Subject: Small camera quadcopter for our club pilots

Hello,

We sell to club pilots who fly for fun over fields and through trees, steering by video goggles. They want a ready-built 2 inch FPV quadcopter that lives in a rucksack. We expect to sell 2,000 a year, without battery.

The pilots already own two-cell 450 mAh packs (7.4 V, up to 30 g, XT30 plug). With one aboard, the aircraft must weigh under 100 g, lift at least four times its own weight, and fly hard for three minutes. Stowed without the pack but with propellers on, it must fit a box 140 x 140 x 50 mm. It flies in dry weather and often ends up in the grass. A 1 m fall on to grass should not break it, whichever way it lands.

It has to work with what they have: 2.4 GHz ExpressLRS radios and 5.8 GHz analogue goggles. The camera is the usual 14 mm wide type with an M2 thread in each side, and pilots set it anywhere from level to 40 degrees up. Spares must fit:
- propellers with a 1.5 mm bore and two M2 screws 5 mm apart
- motors with four M2 threads on a 9 mm circle
- control boards with M2 holes on a 25.5, 20 or 16 mm square

Settings are changed over a micro USB lead, with nothing taken apart.

We are a small model aircraft works with a machine shop and a board line. We hold no carbon-fibre sheet, and our printers can't run soft filament.

Regards,
Purchasing

## Design

I start with mass. The pack is 30 g. The aircraft's pieces come to 59 g, and I allow 4 g for wires, solder and the chips on the board, so it flies at 93 g, or 0.91 N. Four times that is 3.65 N, or 0.91 N from each rotor. The other load is the fall. From 1 m, stopped in about 20 mm of grass, the mean deceleration is 50 g, so 0.093 x 9.81 x 50 = 46 N, and at worst it all lands on one motor.

**A body between the discs**

A 2 inch propeller sweeps 51.4 mm. Guards round the discs would add drag and about 7 g (four hoops 55 across, 10 high and 0.8 thick in polycarbonate). Nobody asked for flight among people, so the propellers stay open.

The camera is 14 wide and needs a plate on each side, 17 in all, and it stands at the height of the blades. With the motors on a square of 95 diagonal, they sit 67.2 apart and leave 67.2 - 51.4 = 15.8 between the discs, so the camera doesn't fit. I keep the 95 diagonal but set the motors 74 apart across and 59.6 fore and aft. That opens a lane 22.6 wide for the body and still leaves 8.2 between front and rear discs. The sweep is 125 x 111.

The body is two decks on four posts, 20 apart. The lower deck and its arms are one plate. Separate arms could be replaced singly, but they need joints and screws at the root, where there is least room. The battery goes on the upper deck, above the blades, on a rubber pad 3 thick. The post screws' heads are 2 high, so the pack clears them by 1.

**Turning the board**

The 25.5 square is the awkward one. Set straight, its holes fall at 12.75, 12.75, which is 1.9 off the centreline of an arm 5.1 wide, and the nuts there stand in the way of the motor's wires. Turned 45 degrees, the holes fall on the centrelines, 18 from the middle, where small lobes and tongues carry them. Each edge of the board then faces one motor, so each set of three wires runs in along its arm to its own pads. The 16 and 20 squares go in the arm roots.

The board is 1.0 FR4 with parts on both sides, and floats on silicone grommets 5 above the deck to keep motor vibration from the motion sensor. It carries the flight controller, four 12 A motor bridges, a 5 V converter and both radios. Against wet grass it is lacquered on the bench, with its sockets and solder pads masked, and the joints are brushed over once the leads are on. The USB socket points down at a window in the belly, so the lead goes in from below.

**Thrust from two cells**

Hover needs 0.23 N a rotor, which I estimate at 17,800 rpm. Thrust goes with speed squared, so 40,000 rpm gives 0.228 x (40/17.8)² = 1.15 N. Pushing that through the disc takes about 17 W ideally. At half efficiency it takes 35 W, or 8.4 mN m at 40,000 rpm.

I choose a bought 1103 stator wound for 8,500 rpm/V. It gives 1.12 mN m per ampere, so full throttle takes 7 to 8 A, and the 12 A bridge allows 13 mN m. Left alone, the four motors could draw up to 35 A through a plug rated at 30, so the controller caps their sum at 30 A; 4 x 7.5 A still gives the thrust above. The voltage is 40,000/8,500 = 4.7 V plus 7.5 A x 0.19 ohm = 1.4 V, which leaves 1.3 V of the pack's 7.4 V for sag. A 6,000 rpm/V winding has twice the resistance and would need about 8.7 V.

Round that stator I build the motor. An aluminium base holds two 1.5 x 4 x 2 shielded bearings. The rotor is an aluminium cap with a steel ring and twelve magnets, on a hardened 1.5 shaft. Thrust tries to pull the cap off the shaft, so its seat is an interference fit. A brass collar bonded under the lower bearing keeps the rotor in. Bonding puts no fitting force through the balls, and a shoulder on the shaft sets 0.05 of end float. The propellers are catalogue items, since their blades thin to under half a millimetre and pilots replace them anyway.

**What the arms will take**

The plates are woven carbon. The works holds no sheet, so they are bought in, cut to outline. Phenolic laminate is light and could be routed in the shop, but it fails in the fall. An arm is 5.1 x 2, with a section modulus of 3.4 mm³, and the motor sits 26 from the root, where the fillet into the body begins. Full thrust gives 1.15 x 26 / 3.4 = 9 MPa against about 100 for phenolic, so flight is easy. The fall isn't: a phenolic arm breaks at 100 x 3.4 / 26 = 13 N, and the mean alone is 46. Carbon of about 600 MPa holds 600 x 3.4 / 26 = 78 N in the same outline. Stiffness points the same way. With a modulus of 8 GPa and about 7 g at its tip, a phenolic arm would ring near 130 Hz, low enough to trouble the flight controller. Carbon of about 50 GPa brings that to 130 x √(50/8) = 325 Hz. The rotors reach that rate at 19,500 rpm, just above hover, so the shake there has to be measured and filtered.

Carbon is this strong only along its threads. The arms lie at 39 degrees, so the bottom plate is cut with the weave at 45 degrees to the nose, which brings the threads within about 6 degrees of every arm. Braces 5 wide join the front and rear pads and share sideways blows, but I don't count on them here.

**Nose and tail**

The camera hangs between two upright plates, tabbed into both decks. One M2 screw a side passes a slot and squeezes plate against camera, so the pilot sets tilt and reach by hand. The plates run forward as a nose guard.

At the tail, one soft moulding slides over the rear posts and holds both antennas. Printing it is out, and 2,000 a year will carry a mould. The blade tips pass close here, so its sleeves are cut away on the outside at blade height. That leaves 1.3 to the sleeve and 1.9 to the post.

**Wires and building order**

The motor wires lie on top of the arms in shrink sleeves. The camera lead is tied to a front post, away from the blades. The battery lead is tied under the top plate and turns up through a notch in its tail. Carbon conducts, and a sharp edge could cut into both battery wires and short the pack. The top plate's outline is therefore rounded by 0.3 above and below, and so are the bottom plate's upper edges, where the other wires lie.

Motors are built on the bench and screwed on from below. Then come the board on its grommets, the posts, the tail mount, the camera with its plates, the top plate and last the propellers. Four screws lift the top plate for service, once the tied battery lead is freed.

I leave the fuse out, as is usual at this size: if it blew in flight, the aircraft would drop. Instead, each finished aircraft is first switched on from a current-limited supply, and a card in the box tells pilots to pull the plug after every crash, as a short could set the pack alight.

**Check against the brief**

- Under 100 g with pack: 59 + 4 + 30 = 93 g, but the 4 g is a guess. Not shown until a wired aircraft is weighed.
- Four times its weight: 4 x 1.15 / 0.912 = 5.0 by estimate. To be tested on a thrust stand.
- Three minutes: at 7 A mean, 80 % of the pack lasts 0.36 / 7 x 60 = 3.1 minutes. Little in hand; to be tested. If it falls short, the 30 A cap must come down; about 24 A still lifts four times the weight.
- XT30 pack: met, as the aircraft's lead ends in the male half.
- Box 140 x 140 x 50: met, at 125 x 111 x 38 with the battery lead stowed.
- 1 m fall: missed when it lands sideways on a propeller hub. When it lands on one motor the arm holds the mean 46 N, at 78 N. A springy stop peaks at twice the mean, 92 N, so the arm must grow to 6 wide unless the peak is shown to stay under 78. A sideways landing on a hub puts 46 x 11.3 / 4.8 = 108 N on that motor's upper bearing, over three times its static rating of about 33 N. By that sum its races will dent, and no larger bearing fits inside the stator. This landing and a fall on the nose are still to be tested.
- Camera level to 40 degrees: met, as the slots and decks allow 32 down to 80 up. As drawn, the lens lip stands up to 1.2 ahead of the guard's edge. Sliding the camera fully forward adds 3.9; sliding it fully back covers the lip. Further forward the lens hits first, so the slot must end sooner or the guard reach further.
- Propeller, motor and board patterns: met, with a 1.5 shaft, M2 threads 5 apart, and 2.2 holes on the 9 circle and all three squares. With a board on the 16 or 20 square, the motor wires must be led round its screws.
- USB with nothing taken apart: reached through the belly window, but the socket's mouth lies 2 above the belly's face, so a plug with a thick grip may not go fully home. To be tested with common leads, and the window widened if they catch.
- Radio and goggles: provided for; range to be tested, also with the nose towards the pilot, as the carbon then shades both antennas.

Other weak spots: there is no fuse, so only pulling the plug isolates a fault; Purchasing has yet to be asked whether that will do. At full throttle the plug carries all of its rated 30 A, so its heating has to be measured. The board's sockets can't be lacquered and stay open to wet grass; they need caps, which aren't drawn yet.

**To do next**

The landings on a hub and on one motor hold up the release, and the model that follows has no cure for either yet. Ask Purchasing whether pilots may change a motor after landing on a hub. If not, a motor with a larger stator has to be worked out, with room for bearings that take the peak, 2 x 108 = 216 N.

design.py (build123d, millimetres) builds the pieces and their assembly, and ends with product, the parts list, where each made piece names the folder of its shop programs. Its other words: bodies: what moves as one, the first standing still; joins: how the copies of a body hold; joints: a tree, each at 0 in the pose drawn; holds_by: the pair that keeps a setting, or hand, or load; flexible: thin and springy; cables: drawn only; order: each copy with the way it comes from, and how far; show: about six seconds of the product at work; in_place: wound, tied or threaded where it sits; yearly: how many are made in a year; spec: the ratings, loads, sizes and flows of such a product; turn: leaves its place by turning; drives: what moves each axis; tools: tool points with their payload; balances: it walks, flies, swims or balances. Part 1 of 2:

FILE: design.py
"""2 inch FPV quadcopter. The nose points to -y and the aircraft's left side is +x."""

from math import atan, atan2, cos, degrees, hypot, pi, radians, sin, sqrt, tan

from build123d import *


# Screws: ISO 4762 M2 and ISO 4032 M2
M2, M2_PITCH, M2_CORE, M2_CLEAR = 2.0, 0.4, 1.6, 2.2
HEAD_D, HEAD_H, NUT_AF, NUT_H = 3.8, 2.0, 4.0, 1.6
BUTTON_D, BUTTON_H = 3.5, 1.3
MOTOR_SCREW, POST_SCREW, CAMERA_SCREW = 4, 6, 4
BOARD_SCREW, PROP_SCREW = 12, 7

# Decks
PLATE_T, THIN_T, POST_H = 2.0, 1.5, 20.0
PLATE_ROUND = 0.3  # on the edges that wires cross, as carbon conducts
BELLY = HEAD_H
DECK = BELLY + PLATE_T
ROOF = DECK + POST_H
TOP = ROOF + THIN_T

# Rotor axes
MOTOR_X, MOTOR_Y = 37.0, 29.8
ARM_L, ARM_ANGLE = hypot(MOTOR_X, MOTOR_Y), degrees(atan2(MOTOR_Y, MOTOR_X))
ROTORS = [("front left", 1, -1, 88), ("front right", -1, -1, 92), ("rear right", -1, 1, -87), ("rear left", 1, 1, -89)]  # name, side, end, blade angle

# Bottom plate
ARM_W, BRACE_W, BRACE_X = 5.1, 5.0, 44.5
PAD_HALF, PAD_BEVEL, PAD_RELIEF = 7.1, 5.6, 4.6
MOTOR_PCD = 9.0  # standard 9 mm motor mount, 4 x M2
NOSE_HALF, TAIL_HALF, NOSE_Y, TAIL_Y = 10.6, 10.9, -36.0, 36.9
NOSE_NOTCH = [(0, -34.1, 0), (5.0, -34.1, 1), (6.9, NOSE_Y, 1)]
TAIL_NOTCH = [(4.9, TAIL_Y, 2.9), (4.9, 33.0, 1.4), (2.2, 31.8, 4), (0, 31.8, 0)]
LOBE_R, LOBE_TAPER, LOBE_ROOT_R = 2.5, 15, 1.8
BOARD_PITCH, SPARE_PITCHES, SPARE_D = 25.5, (16, 20), 2.2  # standard flight controller patterns
BOARD_R = BOARD_PITCH / sqrt(2)
WINDOW_HALF, WINDOW_APEX, WINDOW_SHOULDER, WINDOW_END, WINDOW_TONGUE_R = 6.2, 5.8, 11.6, 20.1, 2.3
HEX_R, HEX_CORNER_R = 4.4, 1.0
POST_X, POST_FRONT, POST_REAR = 7.9, -25.8, 33.9
POSTS = [(side * POST_X, y) for y in (POST_FRONT, POST_REAR) for side in (1, -1)]
POST_D, POST_CHAMFER = 3.5, 0.2
POST_THREAD, POST_DRILL = 5.6, 6.8

# Camera plates and their slots
CAMERA_W = 14.0  # standard 14 mm nano camera mount
CHEEK_X = (CAMERA_W + THIN_T) / 2
TAB_Y, TAB_L, TAB_SLOT_L, TAB_SLOT_W = -31.4, 3.9, 5.0, 1.6
TAB_RELIEF_R, TAB_PLAY = 0.45, 0.2
CHEEK_PINCH = 0.05  # the plates stand this much higher than the posts, so that the decks clamp them
CHEEK_CHIN, CHEEK_TIP, CHEEK_BROW = -45.8, (-50.5, 7.3), -42.6
PIVOT_Y, PIVOT_Z, TILT = -36.7, 13.3, 30
CHEEK_SLOTS = [((-38.0, PIVOT_Z), 7.4, M2_CLEAR, 0), ((-38.2, 20.3), 4.2, 1.9, -15)]  # middle, length, width, slope
CHEEK_HOLE, CHEEK_HOLE_D = (-44.3, 6.1), 2.0

# Top plate
WAIST_HALF = 7.6
WAIST_FRONT, WAIST_REAR = -18.5, 29.0
VEE_Y, VEE_ARM, VEE_W = -18.7, 6.0, 3.5

# Motor 1103, heights above the deck
MOTOR_D, MOTOR_H, SHAFT_D = 14.8, 9.8, 1.5
FOOT_H, FOOT_R, FOOT_BLEND_R = 2.0, 2.0, 2.0
BEARING_D, BEARING_W, INNER_D, SHIELD_D = 4.0, 2.0, 2.4, 2.5  # 681XZZ
BALL_PCD, BALL_D = 2.7, 0.7
TUBE_D, TUBE_H, TUBE_BORE, STEP_D = 5.0, 6.8, 3.2, 5.8
STATOR_D, STATOR_H, STATOR_Z, SLOTS, POLES = 11.0, 3.0, 3.6, 9, 12
YOKE_D, TOOTH_W, SHOE_T, SLOT_MOUTH = 6.4, 1.0, 0.4, 0.9
COIL_IN, COIL_OUT, COIL_T, COIL_END = 3.3, 4.9, 0.55, 0.75
AIR_GAP, MAGNET_W, MAGNET_H, BOND = 0.2, 2.5, 3.4, 0.03
RING_Z, RING_H = 2.8, 4.8
RING_BORE = 13.6
RIM_Z = RING_Z + RING_H
SPIGOT_H, RECESS_D, RECESS_Z, PRESS = 0.8, 12.4, 7.8, 0.01
FINGER_H, POCKET_W = 0.8, MAGNET_W + 0.05  # the cap's comb that spaces the magnets
RIM_H, CONE_Z, CONE_D, BOSS_D = 0.8, 9.4, 8.8, 8.0
VENTS, VENT_R, VENT_W, VENT_SPAN = 6, 5.25, 1.7, 24
CAP_BORE, FLANGE_D, STUB_L = 2.0, 2.8, 4.5
HEEL_D, HEEL_H = 2.3, 0.3  # under the flange; it touches the inner ring only
COLLAR_BORE, END_FLOAT = 1.2, 0.05  # the collar stops on the shaft's shoulder, clear of the bearing
CAP_PRESS = 0.02  # an s6 seat in the cap's H7 bore
SEAT_D, PIN_D = CAP_BORE + CAP_PRESS, COLLAR_BORE - BOND
JOURNAL_D = SHAFT_D - 0.008  # the bearings' smallest bore, so that the rotor slides in by hand
BEARING_SEAT = BEARING_D - 0.01  # the middle of an N7 seat
COLLAR_D, COLLAR_H = 3.0, 1.0
SHAFT_END = -END_FLOAT - COLLAR_H
LEAD_IN = 0.1

# Propeller 2 x 2.3 inch
BLADES, PITCH, STEEPEST = 3, 58.4, 26
HUB_H, HUB_BORE, HUB_LEAD_IN = 5.0, SHAFT_D - PRESS, 0.2  # a push fit on the shaft
HUB_D, HUB_DRAFT, PROP_PCD, PROP_HOLE = 8.6, 0.5, 5.0, M2_CLEAR  # standard T-mount
EDGE_T, EDGE_ROUND, CAMBER = 0.25, 0.1, 0.05
SHARES = (0, 0.07, 0.2, 0.35, 0.55, 0.78, 1)  # stations along a blade's chord
BLADE = [  # radius, leading edge, trailing edge, height of the leading edge, thickness
    (2.8, 2.6, -2.8, 4.3, 1.5), (5.0, 3.2, -3.8, 4.5, 1.3), (7.5, 3.4, -4.8, 4.6, 1.1), (10.0, 3.4, -5.3, 4.6, 0.95),
    (12.5, 3.4, -5.2, 4.6, 0.85), (15.0, 3.3, -4.6, 4.3, 0.75), (17.5, 3.1, -3.7, 3.8, 0.65), (20.0, 2.8, -3.0, 3.2, 0.55),
    (22.5, 2.3, -2.6, 2.6, 0.5), (24.3, 1.6, -2.4, 2.1, 0.45), (25.6, 0.5, -2.1, 1.6, 0.35)]

# Main board, in its own axes u and v
BOARD_W, BOARD_Z, BOARD_TURN, EAR_R, EAR_BLEND_R = 29.0, DECK + 5.0, 45, 2.5, 1.0
BOARD_T, GROMMET_HOLE = 1.0, 3.0
BOARD_HOLES = [(u * BOARD_PITCH / 2, v * BOARD_PITCH / 2) for u in (1, -1) for v in (1, -1)]
EDGE_PAD, PHASE_STEPS, PHASE_HOLE = 13.2, (3.2, 5.5, 7.8), 0.95
PHASE_PADS = [[(s, -EDGE_PAD) for s in PHASE_STEPS], [(-EDGE_PAD, s) for s in PHASE_STEPS],
              [(-s, EDGE_PAD) for s in PHASE_STEPS], [(EDGE_PAD, -s) for s in PHASE_STEPS]]
BATTERY_PADS, BATTERY_HOLE = [(12.7, -0.2), (12.7, 3.3)], 1.85  # plus, minus
CAPACITOR_AT, CAPACITOR_PITCH, CAPACITOR_HOLE = (5.6, 0.6), 2.0, 0.7
CAMERA_PADS, SIGNAL_HOLE = [(-13.4, 0.6), (-13.4, -1.2), (-13.4, -3.0)], 0.6  # video, 5 V, ground
USB_AT, WIFI_AT = (8.4, 9.0), (13.0, 5.6)
RADIO_AT, VIDEO_AT = (-12.4, -5.6), (-0.6, -12.4)
GROMMET_D, GROMMET_TOP_D, GROMMET_CAP_H = 4.8, 4.4, 1.4
GROMMET_SQUEEZE = 0.2  # by the top nut
GROMMET_Z = DECK + NUT_H
GROMMET_H = BOARD_Z + BOARD_T + GROMMET_CAP_H - GROMMET_Z
USB_W, USB_T, USB_H, USB_WALL = 7.5, 2.45, 5.0, 0.3  # micro USB B: 6.9 x 1.85 inside
USB_DEPTH, USB_PITCH, USB_FOOT_X = 3.5, 0.65, 2.4
COAX_BASE, COAX_POST, COAX_H = 2.0, 1.4, 0.85  # MHF3 socket
COAX_TAIL, COAX_TAIL_W, COAX_MATED_H, COAX_GRIP = 2.8, 0.9, 1.55, 0.02  # MHF3 plug
COAX_LEAD_Z = COAX_MATED_H - COAX_TAIL_W / 2
CAN_D, CAN_L, CAN_LIFT, CAN_LEG = 5.0, 11.0, 3.7, 0.5

# Camera, about its pivot, looking along -y
SENSOR_Y, SENSOR_T, SENSOR_W = 2.3, 1.0, 13.8
BARREL_D, BARREL_L = 9.6, 6.4
LUG_D, LUG_THREAD = 4.0, 3.0
LOCK_D, LOCK_L, LOCK_RIBS = 8.6, 1.8, 24
LENS_D, LENS_L, LENS_NECK_D, LENS_Y = 8.8, 2.6, 7.0, -10.2
GLASS_D, GLASS_T = 6.4, 1.0
SOCKET_L, SOCKET_H, SOCKET_Z, SOCKET_WALL, PIN_PITCH = 4.8, 3.4, 5.2, 0.6, 1.25
MENU_SOCKET, VIDEO_SOCKET = (-2.4, 4.2), (2.5, 5.4)  # x, width
PLUG_OUT = 1.5
PLUG_IN, PLUG_GRIP = 3.5, 0.04

# Tail mount and antennas
STRETCH, MOUNT_DRAFT = 0.2, 1  # the soft mount's bores are this much under what they grip
SLEEVE_D, SLEEVE_BORE, SLEEVE_H = 6.5, POST_D - STRETCH, POST_H + STRETCH / 2
SLEEVE_WINDOW_Z, SLEEVE_WINDOW_H, SLEEVE_WINDOW_SPAN = 10.6, 7.0, 96
WEB_Z, WEB_FRONT, WEB_BACK, WEB_HALF = 13.0, 36.4, 39.6, 3.4
EAR_X, EAR_T, EAR_Y, EAR_H = 8.7, 2.8, 41.4, 6.6
HOOK_D, HOOK_MOUTH = 3.4, 2.0
CUP_D, CUP_L, CUP_FLARE_D, CUP_FLARE_L, CUP_ROOT, CUP_ANGLE = 8.6, 9.0, 12.5, 3.5, (39.4, 18.8), 45
DIPOLE_Y, DIPOLE_Z, DIPOLE_L, ELEMENT_D = 37.7, 8.0, 54.0, 1.1
TEE_L, TEE_D, TEE_END_D, STEM_D, STEM_L, STEM_BLEND_R = 10.0, 3.7, 3.0, 2.8, 8.0, 1.2
STUB_D, STUB_DEPTH, STUB_HOLE, STUB_TAIL = 5.0, 8.0, 2.6, 3.0
CUP_BORE, CUP_MOUTH = STUB_D - 2 * STRETCH, 3.4  # the cup is a clip, open on its upper side so that its core draws straight

# Wiring and battery seat
WIRE_D, WIRE_PITCH, SHRINK_T, SHRINK_L, SHRINK_AT, SHRINK_ASIDE = 1.2, 1.6, 0.25, 7.0, 33.5, 0.9
BATTERY_WIRE_D, LEAD_WIRE_D = 2.2, 0.8
LOOP_AT, LOOP_R, LOOP_LEAN, LOOP_ROOM = (32.0, 29.9), 7.0, 0.2, 0.3  # the battery lead's turn: y and z, radius, lean to the right, room
TIE_W, TIE_T, TIE_HEAD = 2.5, 1.0, (3.6, 4.4, 3.6)  # standard 2.5 mm cable tie
TIE_X, TIE_Y, TIE_SLOT_L, TIE_SLOT_W = 0.8, 29.0, 3.4, 1.4
LEAD_POST, LEAD_TIE_Z, LEAD_ANGLES = POSTS[1], 9.5, (23, 45, 67)  # the camera's wires are tied to the front right post, at these angles round it
LEAD_TIE_R = (POST_D + LEAD_WIRE_D) / 2
LEAD_R, LEAD_D = 4.5, 0.6
LEADS = [(-0.65, 0.65), (0, 1.75), (0.65, 0.65)]  # across the arm, above the deck
MAT_L, MAT_W, MAT_T, MAT_Y, MAT_R = 38.0, 12.0, HEAD_H + 1, 3.0, 2.0  # the battery lies clear of the screw heads and the tie
STRAP_W, STRAP_T = 10.0, 0.8
XT30_W, XT30_H, XT30_L, XT30_PITCH, XT30_Y, XT30_CUP = 10.2, 5.2, 10.7, 5.0, -1.0, 3.0  # XT30U male

ON_FLOOR = (Align.CENTER, Align.CENTER, Align.MIN)
HANGING = (Align.CENTER, Align.CENTER, Align.MAX)


def polar(r, angle, origin=(0, 0)):
    return origin[0] + r * cos(radians(angle)), origin[1] + r * sin(radians(angle))


def meet(first, second):
    """Where two lines cross; each is a point and an angle."""
    (p, a), (q, b) = first, second
    run = ((q[0] - p[0]) * sin(radians(b)) - (q[1] - p[1]) * cos(radians(b))) / sin(radians(b - a))
    return polar(run, a, p)


def rounded(corners):
    """A face through corners (x, y, radius): straight edges with a tangent arc at each corner."""
    points = [Vector(x, y) for x, y, _ in corners]
    if sum(a.cross(b).Z for a, b in zip(points, points[1:] + points[:1])) < 0:
        return rounded(corners[::-1])
    ends, edges = [], []
    for before, here, after, (_, _, radius) in zip(points[-1:] + points, points, points[1:] + points[:1], corners):
        back, on = (before - here).normalized(), (after - here).normalized()
        setback = radius / tan(radians(back.get_angle(on)) / 2)
        ends.append((here + back * setback, here + on * setback))
        if radius:
            edges.append(Edge.make_tangent_arc(ends[-1][0], -back, ends[-1][1]))
    edges += [Edge.make_line(a[1], b[0]) for a, b in zip(ends, ends[1:] + ends[:1])]
    face = Face(Wire(edges))
    return face if face.normal_at().Z > 0 else -face


def both_sides(half):
    """Corners of one side and their mirror image; sharp corners on the middle line drop out."""
    half = [(x, y, r) for x, y, r in half if x > 0.001 or r]
    return half + [(-x, y, r) for x, y, r in half[::-1] if x > 0.001]


def other_end(corners):
    return [(x, -y, r) for x, y, r in corners[::-1]]


def turned(points):
    """A half section (radius, z) as a sketch for a revolve about z."""
    with BuildSketch(Plane.XZ, mode=Mode.PRIVATE) as section:
        Polygon(*points, align=None)
    return section.sketch


def pad_side(angle, distance):
    """The edge of the rear left motor pad that faces this way from the arm."""
    return polar(distance, ARM_ANGLE + angle, (MOTOR_X, MOTOR_Y)), ARM_ANGLE + angle + 90


def arm_side(way):
    return polar(way * ARM_W / 2, ARM_ANGLE + 90), ARM_ANGLE


def upright(x):
    return (x, 0), 90


def bottom_outline():
    def quarter(half_width):
        return [(*meet(upright(BRACE_X), pad_side(45, PAD_HALF)), 3), (*meet(pad_side(45, PAD_HALF), pad_side(90, PAD_BEVEL)), 2.5),
                (*meet(pad_side(90, PAD_BEVEL), pad_side(135, PAD_HALF)), 2.5), (*meet(pad_side(135, PAD_HALF), arm_side(1)), 5),
                (*meet(arm_side(1), upright(half_width)), 3)]
    return rounded(both_sides([*NOSE_NOTCH, (NOSE_HALF, NOSE_Y, 2), *other_end(quarter(NOSE_HALF)), *quarter(TAIL_HALF), (TAIL_HALF, TAIL_Y, 2.9), *TAIL_NOTCH]))


def side_window():
    lobe = polar(LOBE_R, 90 - LOBE_TAPER, (BOARD_R, 0)), -LOBE_TAPER
    rear = [(*meet(lobe, arm_side(-1)), LOBE_ROOT_R), (*meet(arm_side(-1), pad_side(225, PAD_HALF)), 5), (*meet(pad_side(225, PAD_HALF), upright(BRACE_X - BRACE_W)), 1)]
    return rounded([(*meet(lobe, ((0, 0), 0)), LOBE_R), *rear, *other_end(rear)])


def belly_window():
    tongue = polar(WINDOW_TONGUE_R, -20, (0, BOARD_R)), 70
    return rounded(both_sides([(0, WINDOW_APEX, 1.5), (WINDOW_HALF, WINDOW_SHOULDER, 2), (WINDOW_HALF, WINDOW_END, 1.6),
                               (*meet(tongue, ((0, WINDOW_END), 0)), 1.6), (*meet(tongue, upright(0)), WINDOW_TONGUE_R)]))


def motor_screws():
    return [(side * x, end * y) for _, side, end, _ in ROTORS for x, y in (polar(MOTOR_PCD / 2, ARM_ANGLE + 45 + 90 * k, (MOTOR_X, MOTOR_Y)) for k in range(4))]


def make_bottom_plate():
    with BuildPart() as plate:
        with BuildSketch():
            add(bottom_outline())
            for turn in (0, 180):
                add(side_window(), rotation=turn, mode=Mode.SUBTRACT)
                add(belly_window(), rotation=turn, mode=Mode.SUBTRACT)
            add(rounded([(*polar(HEX_R, 30 + 60 * k, (0, POST_FRONT)), HEX_CORNER_R) for k in range(6)]), mode=Mode.SUBTRACT)
            with Locations((CHEEK_X, TAB_Y), (-CHEEK_X, TAB_Y)):
                SlotOverall(TAB_SLOT_L, TAB_SLOT_W, rotation=90, mode=Mode.SUBTRACT)
        extrude(amount=PLATE_T)
        fillet(plate.faces().sort_by(Axis.Z)[-1].edges(), PLATE_ROUND)
        with GridLocations(2 * MOTOR_X, 2 * MOTOR_Y, 2, 2):
            Hole(PAD_RELIEF / 2)
        with Locations(*motor_screws(), *POSTS):
            Hole(M2_CLEAR / 2)
        with PolarLocations(BOARD_R, 4):
            Hole(M2_CLEAR / 2)
        for pitch in SPARE_PITCHES:
            with GridLocations(pitch, pitch, 2, 2):
                Hole(SPARE_D / 2)
    return plate.part


def make_top_plate():
    front, rear = NOSE_HALF - WAIST_HALF, TAIL_HALF - WAIST_HALF
    with BuildPart() as plate:
        with BuildSketch():
            add(rounded(both_sides([*NOSE_NOTCH, (NOSE_HALF, NOSE_Y, 2), (NOSE_HALF, WAIST_FRONT - front, 3), (WAIST_HALF, WAIST_FRONT, 3),
                                    (WAIST_HALF, WAIST_REAR, 3), (TAIL_HALF, WAIST_REAR + rear, 2.9), (TAIL_HALF, TAIL_Y, 2.9), *TAIL_NOTCH])))
            with BuildSketch(mode=Mode.SUBTRACT) as vee:
                for slope in (-45, -135):
                    with Locations(polar(VEE_ARM / 2, slope, (0, VEE_Y))):
                        SlotCenterToCenter(VEE_ARM, VEE_W, rotation=slope)
                fillet(vee.vertices().sort_by_distance((0, VEE_Y - VEE_W, 0))[0], 1)
            with Locations((CHEEK_X, TAB_Y), (-CHEEK_X, TAB_Y)):
                SlotOverall(TAB_SLOT_L, TAB_SLOT_W, rotation=90, mode=Mode.SUBTRACT)
            with Locations((TIE_X, TIE_Y)), GridLocations(2 * BATTERY_WIRE_D + TIE_T, 1, 2, 1):
                SlotOverall(TIE_SLOT_L, TIE_SLOT_W, rotation=90, mode=Mode.SUBTRACT)
        extrude(amount=THIN_T)
        fillet([edge for face in (0, -1) for edge in plate.faces().sort_by(Axis.Z)[face].outer_wire().edges()], PLATE_ROUND)
        with Locations(*POSTS):
            Hole(M2_CLEAR / 2)
    return plate.part


def make_camera_plate():
    """Drawn flat: its x is the aircraft's y, its y the height."""
    fore, aft, step, brow = TAB_Y - TAB_L / 2, TAB_Y + TAB_L / 2, NOSE_Y - TAB_PLAY, ROOF + CHEEK_PINCH
    with BuildPart() as plate:
        with BuildSketch():
            add(rounded([(CHEEK_CHIN, BELLY, 1), (step, BELLY, 0.3), (step, DECK, 0), (fore, DECK, 0), (fore, BELLY, 0.3), (aft, BELLY, 0.3),
                         (aft, TOP, 0.3), (fore, TOP, 0.3), (fore, brow, 0), (CHEEK_BROW, brow, 1), (*CHEEK_TIP, 1.5)]))
            with Locations((step + TAB_RELIEF_R, DECK), (fore - TAB_RELIEF_R, DECK), (fore - TAB_RELIEF_R, brow)):
                Circle(TAB_RELIEF_R, mode=Mode.SUBTRACT)
            for middle, length, width, slope in CHEEK_SLOTS:
                with Locations(middle):
                    SlotOverall(length, width, rotation=slope, mode=Mode.SUBTRACT)
        extrude(amount=THIN_T)
        with Locations(CHEEK_HOLE):
            Hole(CHEEK_HOLE_D / 2)
    return plate.part


def make_post():
    with BuildPart() as post:
        Cylinder(POST_D / 2, POST_H, align=ON_FLOOR)
        chamfer(post.edges().filter_by(GeomType.CIRCLE), POST_CHAMFER)
        point = M2_CORE / 2 / tan(radians(59))
        bore = [(0, 0), (M2 / 2, 0), (M2 / 2, POST_THREAD), (M2_CORE / 2, POST_THREAD), (M2_CORE / 2, POST_DRILL), (0, POST_DRILL + point)]
        revolve(turned(bore), Axis.Z, mode=Mode.SUBTRACT)
        revolve(turned([(r, POST_H - z) for r, z in bore]), Axis.Z, mode=Mode.SUBTRACT)
    return post.part


def foot_outline():
    """Four feet round the hub; the wires leave between two of them, along +x."""
    with BuildSketch(mode=Mode.PRIVATE) as cross:
        for angle in (45, 135):
            SlotCenterToCenter(MOTOR_PCD, 2 * FOOT_R, rotation=angle)
        fillet(cross.vertices().sort_by_distance((0, 0, 0))[:4], FOOT_BLEND_R)
    return cross.sketch


def make_motor_base():
    seat, tube = BEARING_SEAT / 2, TUBE_D / 2
    with BuildPart() as base:
        extrude(foot_outline(), amount=FOOT_H)
        revolve(turned([(0, FOOT_H), (STEP_D / 2, FOOT_H), (STEP_D / 2, STATOR_Z), (tube, STATOR_Z), (tube, TUBE_H - LEAD_IN), (tube - LEAD_IN, TUBE_H), (0, TUBE_H)]), Axis.Z)
        lower = [(0, 0), (seat + LEAD_IN, 0), (seat, LEAD_IN), (seat, BEARING_W), (TUBE_BORE / 2, BEARING_W)]
        revolve(turned(lower + [(r, TUBE_H - z) for r, z in lower[::-1]]), Axis.Z, mode=Mode.SUBTRACT)
        with PolarLocations(MOTOR_PCD / 2, 4, 45):
            Hole(M2 / 2)
    return base.part


def make_stator_core():
    with BuildPart() as core:
        with BuildSketch():
            Circle(STATOR_D / 2)
            Circle(STATOR_D / 2 - SHOE_T, mode=Mode.SUBTRACT)
            with PolarLocations(STATOR_D / 2, SLOTS, 180 / SLOTS):
                Rectangle(4 * SHOE_T, SLOT_MOUTH, mode=Mode.SUBTRACT)
            with PolarLocations(0, SLOTS):
                Rectangle(STATOR_D / 2 - SHOE_T / 2, TOOTH_W, align=(Align.MIN, Align.CENTER))
            Circle(YOKE_D / 2)
            Circle((TUBE_D + BOND) / 2, mode=Mode.SUBTRACT)
        extrude(amount=STATOR_H)
    return core.part


def make_winding():
    """Nine coils, their links under the core and the three tails."""
    with BuildPart() as winding:
        for k in range(SLOTS):
            tooth = Plane.YZ.rotated((0, 0, 360 * k / SLOTS))
            with BuildSketch(Plane(tooth.z_dir * COIL_IN + Vector(0, 0, STATOR_H / 2), tooth.x_dir, tooth.z_dir)):
                RectangleRounded(TOOTH_W + 2 * COIL_T, STATOR_H + 2 * COIL_END, COIL_END)
                Rectangle(TOOTH_W, STATOR_H, mode=Mode.SUBTRACT)
            extrude(amount=COIL_OUT - COIL_IN)
        with BuildSketch(Plane.XY.offset(-COIL_END / 3)):
            Circle(LEAD_R + LEAD_D * 0.7)
            Circle(LEAD_R - LEAD_D * 0.7, mode=Mode.SUBTRACT)
        extrude(amount=-COIL_END / 3)
        for across, height in LEADS:
            with Locations((LEAD_R, across, height - LEAD_D / 2 - STATOR_Z)):
                Cylinder(LEAD_D / 2, STATOR_Z - height + LEAD_D / 2 - COIL_END / 2, align=ON_FLOOR)
    return winding.part


def make_sleeve(outside, bore, height, edge):
    with BuildPart() as sleeve:
        Cylinder(outside / 2, height, align=ON_FLOOR)
        Hole(bore / 2)
        chamfer(sleeve.edges().filter_by(GeomType.CIRCLE), edge)
    return sleeve.part


def make_bearing_outer():
    with BuildPart() as ring:
        Cylinder(BEARING_D / 2, BEARING_W, align=ON_FLOOR)
        chamfer(ring.edges().filter_by(GeomType.CIRCLE), LEAD_IN)
        Hole(SHIELD_D / 2)
        with Locations((0, 0, BEARING_W / 2)):
            Torus(BALL_PCD / 2, BALL_D / 2 + 0.02, mode=Mode.SUBTRACT)
        with Locations((0, 0, 0), (0, 0, BEARING_W)):
            Cylinder(TUBE_BORE / 2 + LEAD_IN, 2 * LEAD_IN, mode=Mode.SUBTRACT)
    return ring.part


def make_bearing_inner():
    with BuildPart() as ring:
        add(make_sleeve(INNER_D, SHAFT_D, BEARING_W, LEAD_IN / 2))
        with Locations((0, 0, BEARING_W / 2)):
            Torus(BALL_PCD / 2, BALL_D / 2)  # the row of balls
    return ring.part


def make_shaft_collar():
    with BuildPart() as collar:
        revolve(turned([(COLLAR_BORE / 2 + LEAD_IN, 0), (COLLAR_D / 2 - LEAD_IN, 0), (COLLAR_D / 2, LEAD_IN), (COLLAR_D / 2, COLLAR_H - 2 * LEAD_IN),
                        (HEEL_D / 2, COLLAR_H), (COLLAR_BORE / 2, COLLAR_H), (COLLAR_BORE / 2, LEAD_IN)]), Axis.Z)
    return collar.part


def make_shaft():
    r, journal, pin, end = SHAFT_D / 2, JOURNAL_D / 2, PIN_D / 2, MOTOR_H + STUB_L
    with BuildPart() as shaft:
        revolve(turned([(0, SHAFT_END), (pin - LEAD_IN, SHAFT_END), (pin, SHAFT_END + LEAD_IN), (pin, -END_FLOAT), (journal, -END_FLOAT), (journal, TUBE_H),
                        (HEEL_D / 2, TUBE_H), (HEEL_D / 2, TUBE_H + HEEL_H), (FLANGE_D / 2, TUBE_H + HEEL_H), (FLANGE_D / 2, RECESS_Z),
                        (SEAT_D / 2, RECESS_Z), (SEAT_D / 2, MOTOR_H - 2 * LEAD_IN), (SEAT_D / 2 - LEAD_IN, MOTOR_H - LEAD_IN), (r, MOTOR_H - LEAD_IN),
                        (r, end - LEAD_IN), (r - LEAD_IN, end), (0, end)]), Axis.Z)
    return shaft.part


def make_rotor_ring():
    return make_sleeve(MOTOR_D, RING_BORE, RING_H, LEAD_IN)


def make_magnet():
    with BuildPart() as magnet:
        with BuildSketch():
            Circle(RING_BORE / 2 - BOND)
            Circle(STATOR_D / 2 + AIR_GAP, mode=Mode.SUBTRACT)
            Rectangle(RING_BORE, MAGNET_W, align=(Align.MIN, Align.CENTER), mode=Mode.INTERSECT)
        extrude(amount=MAGNET_H)
    return magnet.part


def make_rotor_cap():
    spigot, lip, bore = (RING_BORE - BOND) / 2, RIM_Z - SPIGOT_H - FINGER_H, CAP_BORE / 2
    with BuildPart() as cap:
        revolve(turned([(bore + LEAD_IN, RECESS_Z), (RECESS_D / 2, RECESS_Z), (RECESS_D / 2, lip), (spigot - LEAD_IN, lip), (spigot, lip + LEAD_IN), (spigot, RIM_Z),
                        (MOTOR_D / 2, RIM_Z), (MOTOR_D / 2, RIM_Z + RIM_H), (CONE_D / 2, CONE_Z), (BOSS_D / 2, MOTOR_H), (bore, MOTOR_H), (bore, RECESS_Z + LEAD_IN)]), Axis.Z)
        with PolarLocations(spigot, POLES), Locations((0, 0, lip)):
            Box(2 * (RING_BORE - RECESS_D), POCKET_W, FINGER_H, align=ON_FLOOR, mode=Mode.SUBTRACT)
        with BuildSketch(Plane.XY.offset(RECESS_Z)):
            with PolarLocations(0, VENTS):
                SlotArc(Edge.make_circle(VENT_R, start_angle=-VENT_SPAN / 2, end_angle=VENT_SPAN / 2), VENT_W)
        extrude(amount=MOTOR_H - RECESS_Z, mode=Mode.SUBTRACT)
        with PolarLocations(PROP_PCD / 2, 2, 90):
            Hole(M2 / 2)
    return cap.part


def blade_line(row, share):
    """A point of the blade's mean line and the thickness there; share runs from the leading edge (0) to the trailing edge (1)."""
    r, lead, trail, height, thick = row
    lead, trail = lead - EDGE_ROUND, trail + EDGE_ROUND
    chord, slope = lead - trail, min(atan(PITCH / (2 * pi * r)), radians(STEEPEST))
    swell = 1.5 * sqrt(3 * share) * (1 - share)  # thickest at a third of the chord
    z = height - share * chord * tan(slope) + 4 * CAMBER * chord * share * (1 - share)
    return Vector(r, lead - share * chord, z), EDGE_T + (thick - EDGE_T) * swell


def blade_section(row):
    line = [blade_line(row, share) for share in SHARES]
    back, face = ([p + Vector(0, 0, way * t / 2) for p, t in line] for way in (1, -1))
    nose, tail = line[0][0] + Vector(0, EDGE_ROUND, 0), line[-1][0] - Vector(0, EDGE_ROUND, 0)
    return Face(Wire([Edge.make_spline(back), Edge.make_three_point_arc(back[-1], tail, face[-1]), Edge.make_spline(face[::-1]), Edge.make_three_point_arc(face[0], nose, back[0])]))


def make_propeller_ccw():
    with BuildPart() as blade:
        loft([blade_section(row) for row in BLADE])
    with BuildPart() as propeller:
        Cone(HUB_D / 2, HUB_D / 2 - HUB_H * tan(radians(HUB_DRAFT)), HUB_H, rotation=(0, 0, 60), align=ON_FLOOR)
        with PolarLocations(0, BLADES):
            add(blade.part)
        Hole(HUB_BORE / 2)
        Cone(HUB_BORE / 2 + HUB_LEAD_IN, HUB_BORE / 2, HUB_LEAD_IN, align=ON_FLOOR, mode=Mode.SUBTRACT)
        with PolarLocations(PROP_PCD / 2, 2, 90):
            Hole(PROP_HOLE / 2)
    return propeller.part


def make_propeller_cw():
    other_hand = make_propeller_ccw()
    with BuildPart() as propeller:
        mirror(other_hand, Plane.XZ)
    return propeller.part


def board_outline():
    with BuildSketch(mode=Mode.PRIVATE) as outline:
        Rectangle(BOARD_W, BOARD_W)
        with Locations(*BOARD_HOLES):
            Circle(EAR_R)
        fillet([v for v in outline.vertices() if abs(max(abs(v.X), abs(v.Y)) - BOARD_W / 2) < 0.001], EAR_BLEND_R)
    return outline.sketch


def make_main_board():
    with BuildPart() as board:
        extrude(board_outline(), amount=BOARD_T)
        legs = [(CAPACITOR_AT[0], CAPACITOR_AT[1] + way * CAPACITOR_PITCH / 2) for way in (-1, 1)]
        for places, d in ((BOARD_HOLES, GROMMET_HOLE), (sum(PHASE_PADS, []), PHASE_HOLE), (BATTERY_PADS, BATTERY_HOLE), (legs, CAPACITOR_HOLE), (CAMERA_PADS, SIGNAL_HOLE)):
            with Locations(*places):
                Hole(d / 2)
    return board.part


def make_grommet():
    waist = BOARD_Z - GROMMET_Z
    with BuildPart() as grommet:
        Cylinder(GROMMET_D / 2, waist, align=ON_FLOOR)
        with Locations((0, 0, waist + BOARD_T)):
            Cylinder(GROMMET_TOP_D / 2, GROMMET_CAP_H, align=ON_FLOOR)
        fillet(grommet.edges().filter_by(GeomType.CIRCLE), 0.4)
        Cylinder(GROMMET_HOLE / 2, GROMMET_H, align=ON_FLOOR)
        Hole(M2 / 2 + 0.025)
    return grommet.part


def make_usb_socket():
    """Upright micro USB B socket on z = 0; its solder tails lie toward -y."""
    def mouth(w, t, bevel):
        return rounded(both_sides([(w / 2 - bevel, -t / 2, 0.3), (w / 2, bevel * 0.8 - t / 2, 0.3), (w / 2, t / 2, 0.3)]))
    with BuildPart() as socket:
        extrude(mouth(USB_W, USB_T, 1.2), amount=USB_H)
        with BuildSketch(Plane.XY.offset(USB_H)):
            add(mouth(USB_W - 2 * USB_WALL, USB_T - 2 * USB_WALL, 1.0))
        extrude(amount=-USB_DEPTH, mode=Mode.SUBTRACT)
        with Locations((0, 0.35, 0)):
            Box(5.0, 0.6, USB_H - 0.8, align=ON_FLOOR)
        with Locations((0, -USB_T / 2 - 0.35, 0)), GridLocations(USB_PITCH, 1, 5, 1):
            Box(0.3, 0.9, 0.2, align=ON_FLOOR)
        with Locations((0, USB_T / 2 + 0.5, 0)), GridLocations(2 * USB_FOOT_X, 1, 2, 1):
            Box(1.1, 1.2, 0.3, align=ON_FLOOR)
    return socket.part


def make_antenna_socket():
    with BuildPart() as socket:
        Box(COAX_BASE, COAX_BASE, 0.3, align=ON_FLOOR)
        Cylinder(COAX_POST / 2, COAX_H, align=ON_FLOOR)
        with BuildSketch(Plane.XY.offset(COAX_H)):
            Circle(COAX_POST / 2 - 0.15)
            Circle(0.2, mode=Mode.SUBTRACT)
        extrude(amount=-0.5, mode=Mode.SUBTRACT)
    return socket.part


def make_antenna_plug():
    """On its socket's origin; the lead leaves along +x."""
    with BuildPart() as plug:
        with Locations((0, 0, 0.3)):
            Cylinder(COAX_BASE / 2, COAX_MATED_H - 0.3, align=ON_FLOOR)
        with Locations((COAX_TAIL / 2, 0, COAX_LEAD_Z)):
            Box(COAX_TAIL, COAX_TAIL_W, COAX_TAIL_W)
        Cylinder((COAX_POST - COAX_GRIP) / 2, COAX_H, align=ON_FLOOR, mode=Mode.SUBTRACT)
    return plug.part


def make_capacitor():
    """The legs stand in the board at the origin, and the can lies along -x above the chips."""
    with BuildPart() as capacitor:
        with Locations((-1.5 - CAN_L / 2, 0, CAN_LIFT)):
            Cylinder(CAN_D / 2, CAN_L, rotation=(0, 90, 0))
        fillet(capacitor.edges().filter_by(GeomType.CIRCLE), 0.4)
        for y in (CAPACITOR_PITCH / 2, -CAPACITOR_PITCH / 2):
            with BuildLine() as leg:
                FilletPolyline((0, y, -BOARD_T), (0, y, CAN_LIFT), (-2, y, CAN_LIFT), radius=1)
            with BuildSketch(Plane((0, y, -BOARD_T))):
                Circle(CAN_LEG / 2)
            sweep(path=leg.line)
    return capacitor.part


def looking(y):
    """A plane across the camera's axis that faces forward."""
    return Plane.XZ.offset(-y)


def make_camera_board():
    with BuildPart() as board:
        with BuildSketch(looking(SENSOR_Y)):
            RectangleRounded(SENSOR_W, SENSOR_W, 0.5)
        extrude(amount=-SENSOR_T)
        with BuildSketch(looking(SENSOR_Y)):
            Rectangle(5.0, 4.2)  # image sensor
        extrude(amount=0.7)
        with BuildSketch(looking(SENSOR_Y + SENSOR_T)):
            with Locations((0, -1)):
                Rectangle(7, 7)  # video processor
            with Locations((3.6, -6), (5.6, -6), (-5.6, -6)):
                Rectangle(1.6, 0.8)
        extrude(amount=-0.8)
    return board.part


def make_lens_holder():
    with BuildPart() as holder:
        with BuildSketch(looking(SENSOR_Y)):
            Circle(BARREL_D / 2)
        extrude(amount=BARREL_L)
        with BuildSketch(Plane.YZ):
            Circle(LUG_D / 2)
        extrude(amount=CAMERA_W / 2, both=True)
        with BuildSketch(looking(SENSOR_Y)):
            Circle(LENS_NECK_D / 2)
        extrude(amount=BARREL_L, mode=Mode.SUBTRACT)
        with Locations(Plane.YZ.offset(CAMERA_W / 2), Plane.YZ.rotated((0, 0, 180)).offset(CAMERA_W / 2)):
            Hole(M2 / 2, LUG_THREAD)
    return holder.part


def make_lens():
    """Lens head, threaded neck and knurled lock ring."""
    with BuildPart() as lens:
        with BuildSketch(looking(LENS_Y)):
            Circle(LENS_D / 2)
        extrude(amount=-LENS_L)
        chamfer(lens.edges().filter_by(GeomType.CIRCLE), 0.3)
        with BuildSketch(looking(LENS_Y)):
            Circle(LENS_NECK_D / 2)
        extrude(amount=LENS_Y + 0.5)
        with BuildSketch(looking(SENSOR_Y - BARREL_L)):
            Circle(LOCK_D / 2)
            with PolarLocations(LOCK_D / 2, LOCK_RIBS):
                Rectangle(0.5, 0.4, mode=Mode.SUBTRACT)
        extrude(amount=LOCK_L)
        with BuildSketch(looking(LENS_Y)):
            Circle(GLASS_D / 2)
        extrude(amount=-GLASS_T, mode=Mode.SUBTRACT)
    return lens.part


def make_lens_glass():
    with BuildPart() as glass:
        with BuildSketch():
            with BuildLine():
                Polyline((GLASS_D / 2, LENS_Y + 0.6), (GLASS_D / 2, LENS_Y + GLASS_T), (0, LENS_Y + GLASS_T), (0, LENS_Y))
                TangentArc((0, LENS_Y), (GLASS_D / 2, LENS_Y + 0.6), tangent=(1, 0))
            make_face()
        revolve(axis=Axis.Y)
    return glass.part


def make_camera_sockets():
    """Two 1.25 mm sockets on the camera's back: menu key, and supply with video."""
    with BuildPart() as sockets:
        with BuildSketch(looking(SENSOR_Y + SENSOR_T)):
            with Locations((MENU_SOCKET[0] - MENU_SOCKET[1] / 2, SOCKET_Z)):
                Rectangle(VIDEO_SOCKET[0] - MENU_SOCKET[0] + (VIDEO_SOCKET[1] + MENU_SOCKET[1]) / 2, SOCKET_H, align=(Align.MIN, Align.CENTER))
        extrude(amount=-SOCKET_L)
        with BuildSketch(looking(SENSOR_Y + SENSOR_T + SOCKET_L)):
            for x, width in (MENU_SOCKET, VIDEO_SOCKET):
                with Locations((x, SOCKET_Z)):
                    Rectangle(width - 2 * SOCKET_WALL, SOCKET_H - 2 * SOCKET_WALL)
            with Locations((MENU_SOCKET[0], SOCKET_Z)), GridLocations(PIN_PITCH, 1, 2, 1):
                Rectangle(0.3, 0.5, mode=Mode.SUBTRACT)
        extrude(amount=PLUG_IN, mode=Mode.SUBTRACT)
    return sockets.part


def make_camera_plug():
    x, width = VIDEO_SOCKET
    with BuildPart() as plug:
        with BuildSketch(looking(SENSOR_Y + SENSOR_T + SOCKET_L - PLUG_IN)):
            with Locations((x, SOCKET_Z)):
                Rectangle(width - 2 * SOCKET_WALL + PLUG_GRIP, SOCKET_H - 2 * SOCKET_WALL + PLUG_GRIP)
        extrude(amount=-PLUG_IN - PLUG_OUT)
        with BuildSketch(looking(SENSOR_Y + SENSOR_T + SOCKET_L + PLUG_OUT)):
            with Locations((x, SOCKET_Z)):
                Rectangle(width - SOCKET_WALL, SOCKET_H - 2 * SOCKET_WALL + PLUG_GRIP)
        extrude(amount=PLUG_OUT / 2)
    return plug.part


CUP = Plane((0, *CUP_ROOT), (1, 0, 0), (0, cos(radians(CUP_ANGLE)), sin(radians(CUP_ANGLE))))
STUB = CUP.offset(CUP_L - STUB_DEPTH).location


def cup_ways():
    """Side views of the cup's open upper side and of the lead's window through the web."""
    floor = polar(CUP_L - STUB_DEPTH, CUP_ANGLE, CUP_ROOT)
    heel, tip = polar(CUP_BORE / 2, CUP_ANGLE + 90, floor), polar(STUB_DEPTH + 1, CUP_ANGLE, floor)
    sill, lintel = (polar(way * STUB_HOLE / 2, CUP_ANGLE + 90, floor) for way in (-1, 1))
    front, above = upright(WEB_FRONT - 1), tip[1] + CUP_D
    return [floor, tip, (tip[0], above), (heel[0], above), heel], [sill, lintel, meet((lintel, 0), front), meet((sill, CUP_ANGLE), front)]


def make_antenna_mount():
    """In the aircraft's axes: two sleeves, the web between them, the cup and two ears."""
    sleeves = [(POST_X, POST_REAR), (-POST_X, POST_REAR)]
    with BuildPart() as mount:
        with BuildSketch(Plane.XY.offset(DECK)):
            with Locations(*sleeves):
                Circle(SLEEVE_D / 2)
        extrude(amount=SLEEVE_H)
        with BuildSketch(Plane.XY.offset(WEB_Z)):
            add(rounded(both_sides([(WEB_HALF, WEB_FRONT, 2), (POST_X - 2, POST_REAR - 1.5, 0), (POST_X + 1.5, POST_REAR + 2, 0), (WEB_HALF + 1, WEB_BACK, 3)])))
        extrude(amount=DECK + SLEEVE_H - WEB_Z)
        with BuildPart() as cup:
            with Locations(CUP):
                Cone(CUP_D / 2, CUP_D / 2 - CUP_L * tan(radians(MOUNT_DRAFT)), CUP_L, align=ON_FLOOR)
                fillet(cup.edges().filter_by(GeomType.CIRCLE).sort_by(Axis.Z)[-1], 0.6)
            with Locations(CUP.offset(-CUP_FLARE_L)):
                Cone(CUP_FLARE_D / 2, CUP_D / 2 - 0.1, 2 * CUP_FLARE_L, align=ON_FLOOR)
                Cylinder(CUP_FLARE_D / 2, CUP_FLARE_L, align=HANGING)
            split(bisect_by=Plane.XZ.offset(-TAIL_Y - 0.5), keep=Keep.BOTTOM)
            split(bisect_by=Plane.XY.offset(WEB_Z), keep=Keep.TOP)
        for side in (1, -1):
            with BuildSketch(Plane.YZ.offset(side * EAR_X)):
                with Locations((EAR_Y, DECK + EAR_H / 2)):
                    Circle(EAR_H / 2)
                    Rectangle(EAR_Y - POST_REAR, EAR_H, align=(Align.MAX, Align.CENTER))
                    Circle(HOOK_D / 2, mode=Mode.SUBTRACT)
                    Rectangle(HOOK_MOUTH, EAR_H, align=(Align.CENTER, Align.MAX), mode=Mode.SUBTRACT)
                with Locations((DIPOLE_Y, DIPOLE_Z)):
                    Circle((ELEMENT_D - STRETCH / 2) / 2, mode=Mode.SUBTRACT)
            extrude(amount=EAR_T / 2, both=True)
            with BuildSketch(Plane.XY.offset(SLEEVE_WINDOW_Z)):
                with Locations((side * POST_X, POST_REAR)):
                    Polygon((0, 0), *(polar(side * SLEEVE_D, way * SLEEVE_WINDOW_SPAN / 2) for way in (-1, 1)), align=None)
            extrude(amount=SLEEVE_WINDOW_H, dir=(0, 0, 1), mode=Mode.SUBTRACT)
        with BuildSketch(Plane.YZ):  # room for the battery lead
            with Locations(LOOP_AT):
                Circle(LOOP_R + BATTERY_WIRE_D / 2 + LOOP_ROOM)
        extrude(amount=WEB_HALF, both=True, mode=Mode.SUBTRACT)
        with Locations(*sleeves):
            Hole(SLEEVE_BORE / 2)
        with Locations(STUB):
            Cylinder(CUP_BORE / 2, STUB_DEPTH, align=ON_FLOOR, mode=Mode.SUBTRACT)
        for corners, width in zip(cup_ways(), (CUP_MOUTH, STUB_HOLE)):
            with BuildSketch(Plane.YZ):
                Polygon(*corners, align=None)
            extrude(amount=width / 2, both=True, mode=Mode.SUBTRACT)
    return mount.part


def make_receiver_antenna():
    with BuildPart() as antenna:
        with BuildSketch():
            add(rounded(both_sides([(DIPOLE_L / 2, 0, 0), (DIPOLE_L / 2, ELEMENT_D / 2, 0.3), (TEE_L / 2, ELEMENT_D / 2, 0), (TEE_L / 2, TEE_END_D / 2, 0.4), (0, TEE_D / 2, 20)])))
        revolve(axis=Axis.X)
        with BuildSketch(Plane.XZ):
            Circle(STEM_D / 2)
        extrude(amount=STEM_L)
        fillet(antenna.edges(Select.NEW), STEM_BLEND_R)
    return antenna.part


def make_video_antenna():
    with BuildPart() as antenna:
        Cylinder(STUB_D / 2, STUB_DEPTH, align=ON_FLOOR)
        fillet(antenna.edges().filter_by(GeomType.CIRCLE), 0.5)
        Cylinder(STUB_HOLE / 2 - 0.3, STUB_TAIL, align=HANGING)
    return antenna.part


def make_wire_sleeve():
    """Shrunk flat round three wires that run along x."""
    with BuildPart() as sleeve:
        with BuildSketch(Plane.YZ):
            SlotCenterToCenter(2 * WIRE_PITCH, WIRE_D + 2 * SHRINK_T)
            SlotCenterToCenter(2 * WIRE_PITCH, WIRE_D, mode=Mode.SUBTRACT)
        extrude(amount=SHRINK_L / 2, both=True)
    return sleeve.part


def make_battery_strap():
    inside = rounded(both_sides([(WAIST_HALF, ROOF, 0), (WAIST_HALF, TOP, 0), (XT30_W / 2, TOP + MAT_T + XT30_H, 0)]))
    with BuildPart() as strap:
        with BuildSketch(Plane.XZ):
            add(inside)
            offset(amount=STRAP_T)
            add(inside, mode=Mode.SUBTRACT)
        extrude(amount=STRAP_W / 2, both=True)
    return strap.part


def make_cable_tie():
    """Through the top plate and round the two battery wires under it; the head lies on the inner side."""
    floor = ROOF - BATTERY_WIRE_D
    inside = rounded(both_sides([(BATTERY_WIRE_D, floor, BATTERY_WIRE_D / 2), (BATTERY_WIRE_D, TOP, 0)]))
    with BuildPart() as tie:
        with BuildSketch(Plane.XZ):
            add(inside)
            offset(amount=TIE_T)
            add(inside, mode=Mode.SUBTRACT)
        extrude(amount=TIE_W / 2, both=True)
        with Locations((-BATTERY_WIRE_D, 0, ROOF)):
            Box(*TIE_HEAD, align=(Align.MAX, Align.CENTER, Align.MAX))
    return tie.part


def make_lead_tie():
    """Round a post and the three camera wires beside it; the head points aft."""
    with BuildPart() as tie:
        with BuildSketch(mode=Mode.PRIVATE) as inside:
            Circle(POST_D / 2)
            with Locations(*(polar(LEAD_TIE_R, angle) for angle in LEAD_ANGLES)):
                Circle(LEAD_WIRE_D / 2)
            make_hull()
        with BuildSketch():
            add(inside.sketch)
            offset(amount=TIE_T)
            add(inside.sketch, mode=Mode.SUBTRACT)
        extrude(amount=TIE_W / 2, both=True)
        with Locations((0, POST_D / 2 + LEAD_WIRE_D, 0)):
            Box(*TIE_HEAD, rotation=(90, 90, 0), align=(Align.MIN, Align.CENTER, Align.CENTER))
    return tie.part


def make_battery_pad():
    with BuildPart() as pad:
        with BuildSketch():
            RectangleRounded(MAT_W, MAT_L, MAT_R)
        extrude(amount=MAT_T)
    return pad.part


def make_battery_plug():
    """The mouth is at y = 0 and the solder cups point to +y. Plus is the pin on the square side, +x; minus lies on the bevelled side."""
    def keyed(w, h):
        return rounded([(-w / 2, -h / 2, h / 3), (w / 2, -h / 2, 0.3), (w / 2, h / 2, 0.3), (-w / 2, h / 2, h / 3)])
    with BuildPart() as plug:
        with BuildSketch(Plane.XZ):
            add(keyed(XT30_W, XT30_H))
        extrude(amount=-XT30_L)
        with BuildSketch(Plane.XZ):
            add(keyed(XT30_W - 1.2, XT30_H - 1.2))
        extrude(amount=-6, mode=Mode.SUBTRACT)
        with BuildSketch(Plane.XZ.offset(-1)):
            with GridLocations(XT30_PITCH, 1, 2, 1):
                Circle(1)
        extrude(amount=1 - XT30_L - XT30_CUP)
    return plug.part


def make_cap_screw(length):
    with BuildPart() as screw:
        Cylinder(HEAD_D / 2, HEAD_H, align=ON_FLOOR)
        fillet(screw.edges().sort_by(Axis.Z)[-1], 0.35)
        Cylinder(M2 / 2, length, align=HANGING)
        chamfer(screw.edges().sort_by(Axis.Z)[0], 0.24)
        with BuildSketch(Plane.XY.offset(HEAD_H)):
            RegularPolygon(0.75, 6, major_radius=False)
        extrude(amount=-1.1, mode=Mode.SUBTRACT)
    return screw.part


def make_button_screw(length):
    with BuildPart() as screw:
        Cylinder(BUTTON_D / 2, BUTTON_H, align=ON_FLOOR)
        fillet(screw.edges().sort_by(Axis.Z)[-1], 0.9)
        Cylinder(M2 / 2, length, align=HANGING)
        chamfer(screw.edges().sort_by(Axis.Z)[0], 0.24)
        with BuildSketch(Plane.XY.offset(BUTTON_H)):
            RegularPolygon(0.65, 6, major_radius=False)
        extrude(amount=-0.9, mode=Mode.SUBTRACT)
    return screw.part


def make_nut():
    with BuildPart() as nut:
        with BuildSketch():
            RegularPolygon(NUT_AF / 2, 6, major_radius=False)
        extrude(amount=NUT_H)
        revolve(turned([(M2 / 2, 0), (NUT_AF / 2, 0), (NUT_AF / 2 + 0.5, 0.4), (NUT_AF / 2 + 0.5, NUT_H - 0.4), (NUT_AF / 2, NUT_H), (M2 / 2, NUT_H)]), Axis.Z, mode=Mode.INTERSECT)
    return nut.part

# Places. A stator's +x points along its arm to the middle.
STATORS = [Location((side * MOTOR_X, end * MOTOR_Y, DECK), (0, 0, degrees(atan2(-end * MOTOR_Y, -side * MOTOR_X)))) for _, side, end, _ in ROTORS]
BELLS = [Location((side * MOTOR_X, end * MOTOR_Y, DECK), (0, 0, angle)) for _, side, end, angle in ROTORS]
SLEEVES = [place * Pos(ARM_L - SHRINK_AT, side * end * SHRINK_ASIDE, SHRINK_T + WIRE_D / 2) for place, (_, side, end, _) in zip(STATORS, ROTORS)]
BOARD = Location((0, 0, BOARD_Z), (0, 0, BOARD_TURN))
BOARD_TOP = BOARD * Pos(0, 0, BOARD_T)
CAMERA = Location((0, PIVOT_Y, PIVOT_Z), (-TILT, 0, 0))
STUDS = [polar(BOARD_R, 90 * k) for k in range(4)]
UPWARD = Rot(180, 0, 0)
RADIO_PLUG, VIDEO_PLUG = (BOARD_TOP * Pos(*place) * Rot(0, 0, 90 - BOARD_TURN) for place in (RADIO_AT, VIDEO_AT))
XT30 = Location((0, XT30_Y, TOP + MAT_T + XT30_H / 2))

if __name__ == "__main__":
    camera_plate, post, base, core, winding = make_camera_plate(), make_post(), make_motor_base(), make_stator_core(), make_winding()
    outer, inner, shaft, collar = make_bearing_outer(), make_bearing_inner(), make_shaft(), make_shaft_collar()
    cap, ring, magnet, cw, ccw = make_rotor_cap(), make_rotor_ring(), make_magnet(), make_propeller_cw(), make_propeller_ccw()
    motor_screw, post_screw, board_screw = make_button_screw(MOTOR_SCREW), make_cap_screw(POST_SCREW), make_cap_screw(BOARD_SCREW)
    prop_screw, camera_screw, nut = make_button_screw(PROP_SCREW), make_button_screw(CAMERA_SCREW), make_nut()
    grommet, socket, plug, sleeve = make_grommet(), make_antenna_socket(), make_antenna_plug(), make_wire_sleeve()
    assembly = Compound(children=[
        Location((0, 0, BELLY)) * make_bottom_plate(),  # Bottom plate-1
        Location((0, 0, ROOF)) * make_top_plate(),  # Top plate-1
        *[Plane.YZ.offset(side * CHEEK_X - THIN_T / 2).location * camera_plate for side in (1, -1)],  # Camera plate
        *[Location((x, y, DECK)) * post for x, y in POSTS],  # Post
        *[Location((x, y, BELLY)) * UPWARD * post_screw for x, y in POSTS],  # Post screw
        *[Location((x, y, TOP)) * post_screw for x, y in POSTS],  # Post screw
        *[place * base for place in STATORS],  # Motor base
        *[place * Pos(0, 0, STATOR_Z) * core for place in STATORS],  # Stator core
        *[place * Pos(0, 0, STATOR_Z) * winding for place in STATORS],  # Stator winding
        *[place * Pos(0, 0, z) * outer for place in STATORS for z in (0, TUBE_H - BEARING_W)],  # Bearing outer ring
        *[place * Pos(0, 0, z) * inner for place in BELLS for z in (0, TUBE_H - BEARING_W)],  # Bearing inner ring
        *[place * shaft for place in BELLS],  # Shaft
        *[place * Pos(0, 0, SHAFT_END) * collar for place in BELLS],  # Shaft collar
        *[place * cap for place in BELLS],  # Rotor cap
        *[place * Pos(0, 0, RING_Z) * ring for place in BELLS],  # Rotor ring
        *[place * Location((0, 0, RIM_Z - SPIGOT_H - MAGNET_H), (0, 0, 360 * k / POLES)) * magnet for place in BELLS for k in range(POLES)],  # Magnet
        *[Location((x, y, BELLY)) * UPWARD * motor_screw for x, y in motor_screws()],  # Motor screw
        *[place * Pos(0, 0, MOTOR_H) * cw for place in BELLS[0::2]],  # Propeller CW
        *[place * Pos(0, 0, MOTOR_H) * ccw for place in BELLS[1::2]],  # Propeller CCW
        *[place * Pos(0, way * PROP_PCD / 2, MOTOR_H + HUB_H) * prop_screw for place in BELLS for way in (1, -1)],  # Propeller screw
        *[place * sleeve for place in SLEEVES],  # Wire sleeve
        BOARD * make_main_board(),  # Main board-1
        BOARD * Pos(*USB_AT) * Rot(0, 0, -BOARD_TURN) * Rot(0, 180, 0) * make_usb_socket(),  # USB socket-1
        *[place * socket for place in (BOARD_TOP * Pos(*RADIO_AT), BOARD_TOP * Pos(*VIDEO_AT), BOARD * Pos(*WIFI_AT) * UPWARD)],  # Antenna socket
        *[place * plug for place in (RADIO_PLUG, VIDEO_PLUG)],  # Antenna plug
        BOARD_TOP * Pos(*CAPACITOR_AT) * make_capacitor(),  # Capacitor-1
        *[Location((x, y, BELLY)) * UPWARD * board_screw for x, y in STUDS],  # Board screw
        *[Location((x, y, GROMMET_Z)) * grommet for x, y in STUDS],  # Grommet
        *[Location((x, y, z)) * nut for z in (DECK, GROMMET_Z + GROMMET_H - GROMMET_SQUEEZE) for x, y in STUDS],  # Board nut
        CAMERA * make_lens_holder(),  # Lens holder-1
        CAMERA * make_camera_board(),  # Camera board-1
        CAMERA * make_lens(),  # Lens-1
        CAMERA * make_lens_glass(),  # Lens glass-1
        CAMERA * make_camera_sockets(),  # Camera sockets-1
        CAMERA * make_camera_plug(),  # Camera plug-1
        *[CAMERA * Location((side * (CAMERA_W / 2 + THIN_T), 0, 0), (0, side * 90, 0)) * camera_screw for side in (1, -1)],  # Camera screw
        Location((0, 0, 0)) * make_antenna_mount(),  # Antenna mount-1
        Location((0, DIPOLE_Y, DIPOLE_Z)) * make_receiver_antenna(),  # Receiver antenna-1
        STUB * make_video_antenna(),  # Video antenna-1
        Location((TIE_X, TIE_Y, 0)) * make_cable_tie(),  # Cable tie-1
        Location((*LEAD_POST, LEAD_TIE_Z)) * make_lead_tie(),  # Camera lead tie-1
        Location((0, MAT_Y, TOP)) * make_battery_pad(),  # Battery pad-1
        XT30 * make_battery_plug(),  # Battery plug-1
        Location((0, 0, 0)) * make_battery_strap(),  # Battery strap-1
    ])


def copies(piece, *numbers):
    return [f"{piece}-{n}" for n in numbers]


def of_motor(piece, k, each=1):
    """The copies of a piece in motor k (0 to 3)."""
    return copies(piece, *range(k * each + 1, (k + 1) * each + 1))


def propeller_of(k):
    return f"Propeller {'CCW' if k % 2 else 'CW'}-{k // 2 + 1}"


def spot(body, place, point, heading):
    """A point of a cable and its direction there, given in the axes of a place."""
    start = (place * Pos(*point)).position
    way = ((place * Pos(Vector(point) + Vector(heading))).position - start).normalized()
    return [body, [round(c, 2) for c in start], [round(c, 3) for c in way]]


def cable(d, colour, *through):
    return {"d": d, "finish": WIRE_COLOURS[colour], "through": list(through)}


def male_m2(length):
    return [{"male": True, "d": M2, "pitch": M2_PITCH, "from": [0, 0, 0], "to": [0, 0, -length]}]


FRAME = Location()
WIRE_COLOURS = {"black": "black rubber", "red": "#b5161c plastic", "yellow": "#d8b62a plastic"}
UP, DOWN = [0, 0, 1], [0, 0, -1]


def motor_wires(k):
    """Three phases: from the winding's tails along the arm, through their sleeve and up to the board's edge."""
    _, side, end, _ = ROTORS[k]
    wires = []
    for n, pad in enumerate(PHASE_PADS[k]):
        lane = (n - 1) * side * end
        x, y, _ = (BOARD * Pos(*pad)).position
        wires.append(cable(WIRE_D, "black", spot("frame", STATORS[k], (LEAD_R, *LEADS[lane + 1]), (1, 0, 0)),
                           *(spot("frame", SLEEVES[k], (way * SHRINK_L / 2, lane * WIRE_PITCH, 0), (1, 0, 0)) for way in (-1, 1)),
                           spot("frame", FRAME, (x, y, BOARD_Z - WIRE_D / 2), (-side, -end * 1.1, 0.15))))
    return wires


def battery_wire(n, colour):
    """From the board up to the tie under the top plate, through the plate's notch in a half circle and forward to the plug."""
    side = 1 - 2 * n
    lane = side * BATTERY_WIRE_D / 2
    loop = [spot("frame", FRAME, (TIE_X + lane - LOOP_LEAN * LOOP_R * (1 + sin(radians(angle))), *polar(LOOP_R, angle, LOOP_AT)),
                 (-LOOP_LEAN * cos(radians(angle)), *polar(1, angle + 90))) for angle in range(-90, 91, 30)]
    return cable(BATTERY_WIRE_D, colour, spot("frame", BOARD_TOP, (*BATTERY_PADS[n], 0), (0.1, 0.3 + 0.3 * n, 1)),
                 spot("frame", FRAME, (4.4 + 1.2 * lane, 17.0, 20.2), (-0.5, 1, 0.65)),
                 spot("frame", FRAME, (TIE_X + lane, TIE_Y - TIE_W / 2, ROOF - BATTERY_WIRE_D / 2), (0, 1, 0)), *loop,
                 spot("frame", XT30, (side * XT30_PITCH / 2, XT30_L + XT30_CUP, 0), (0, -1, 0)))
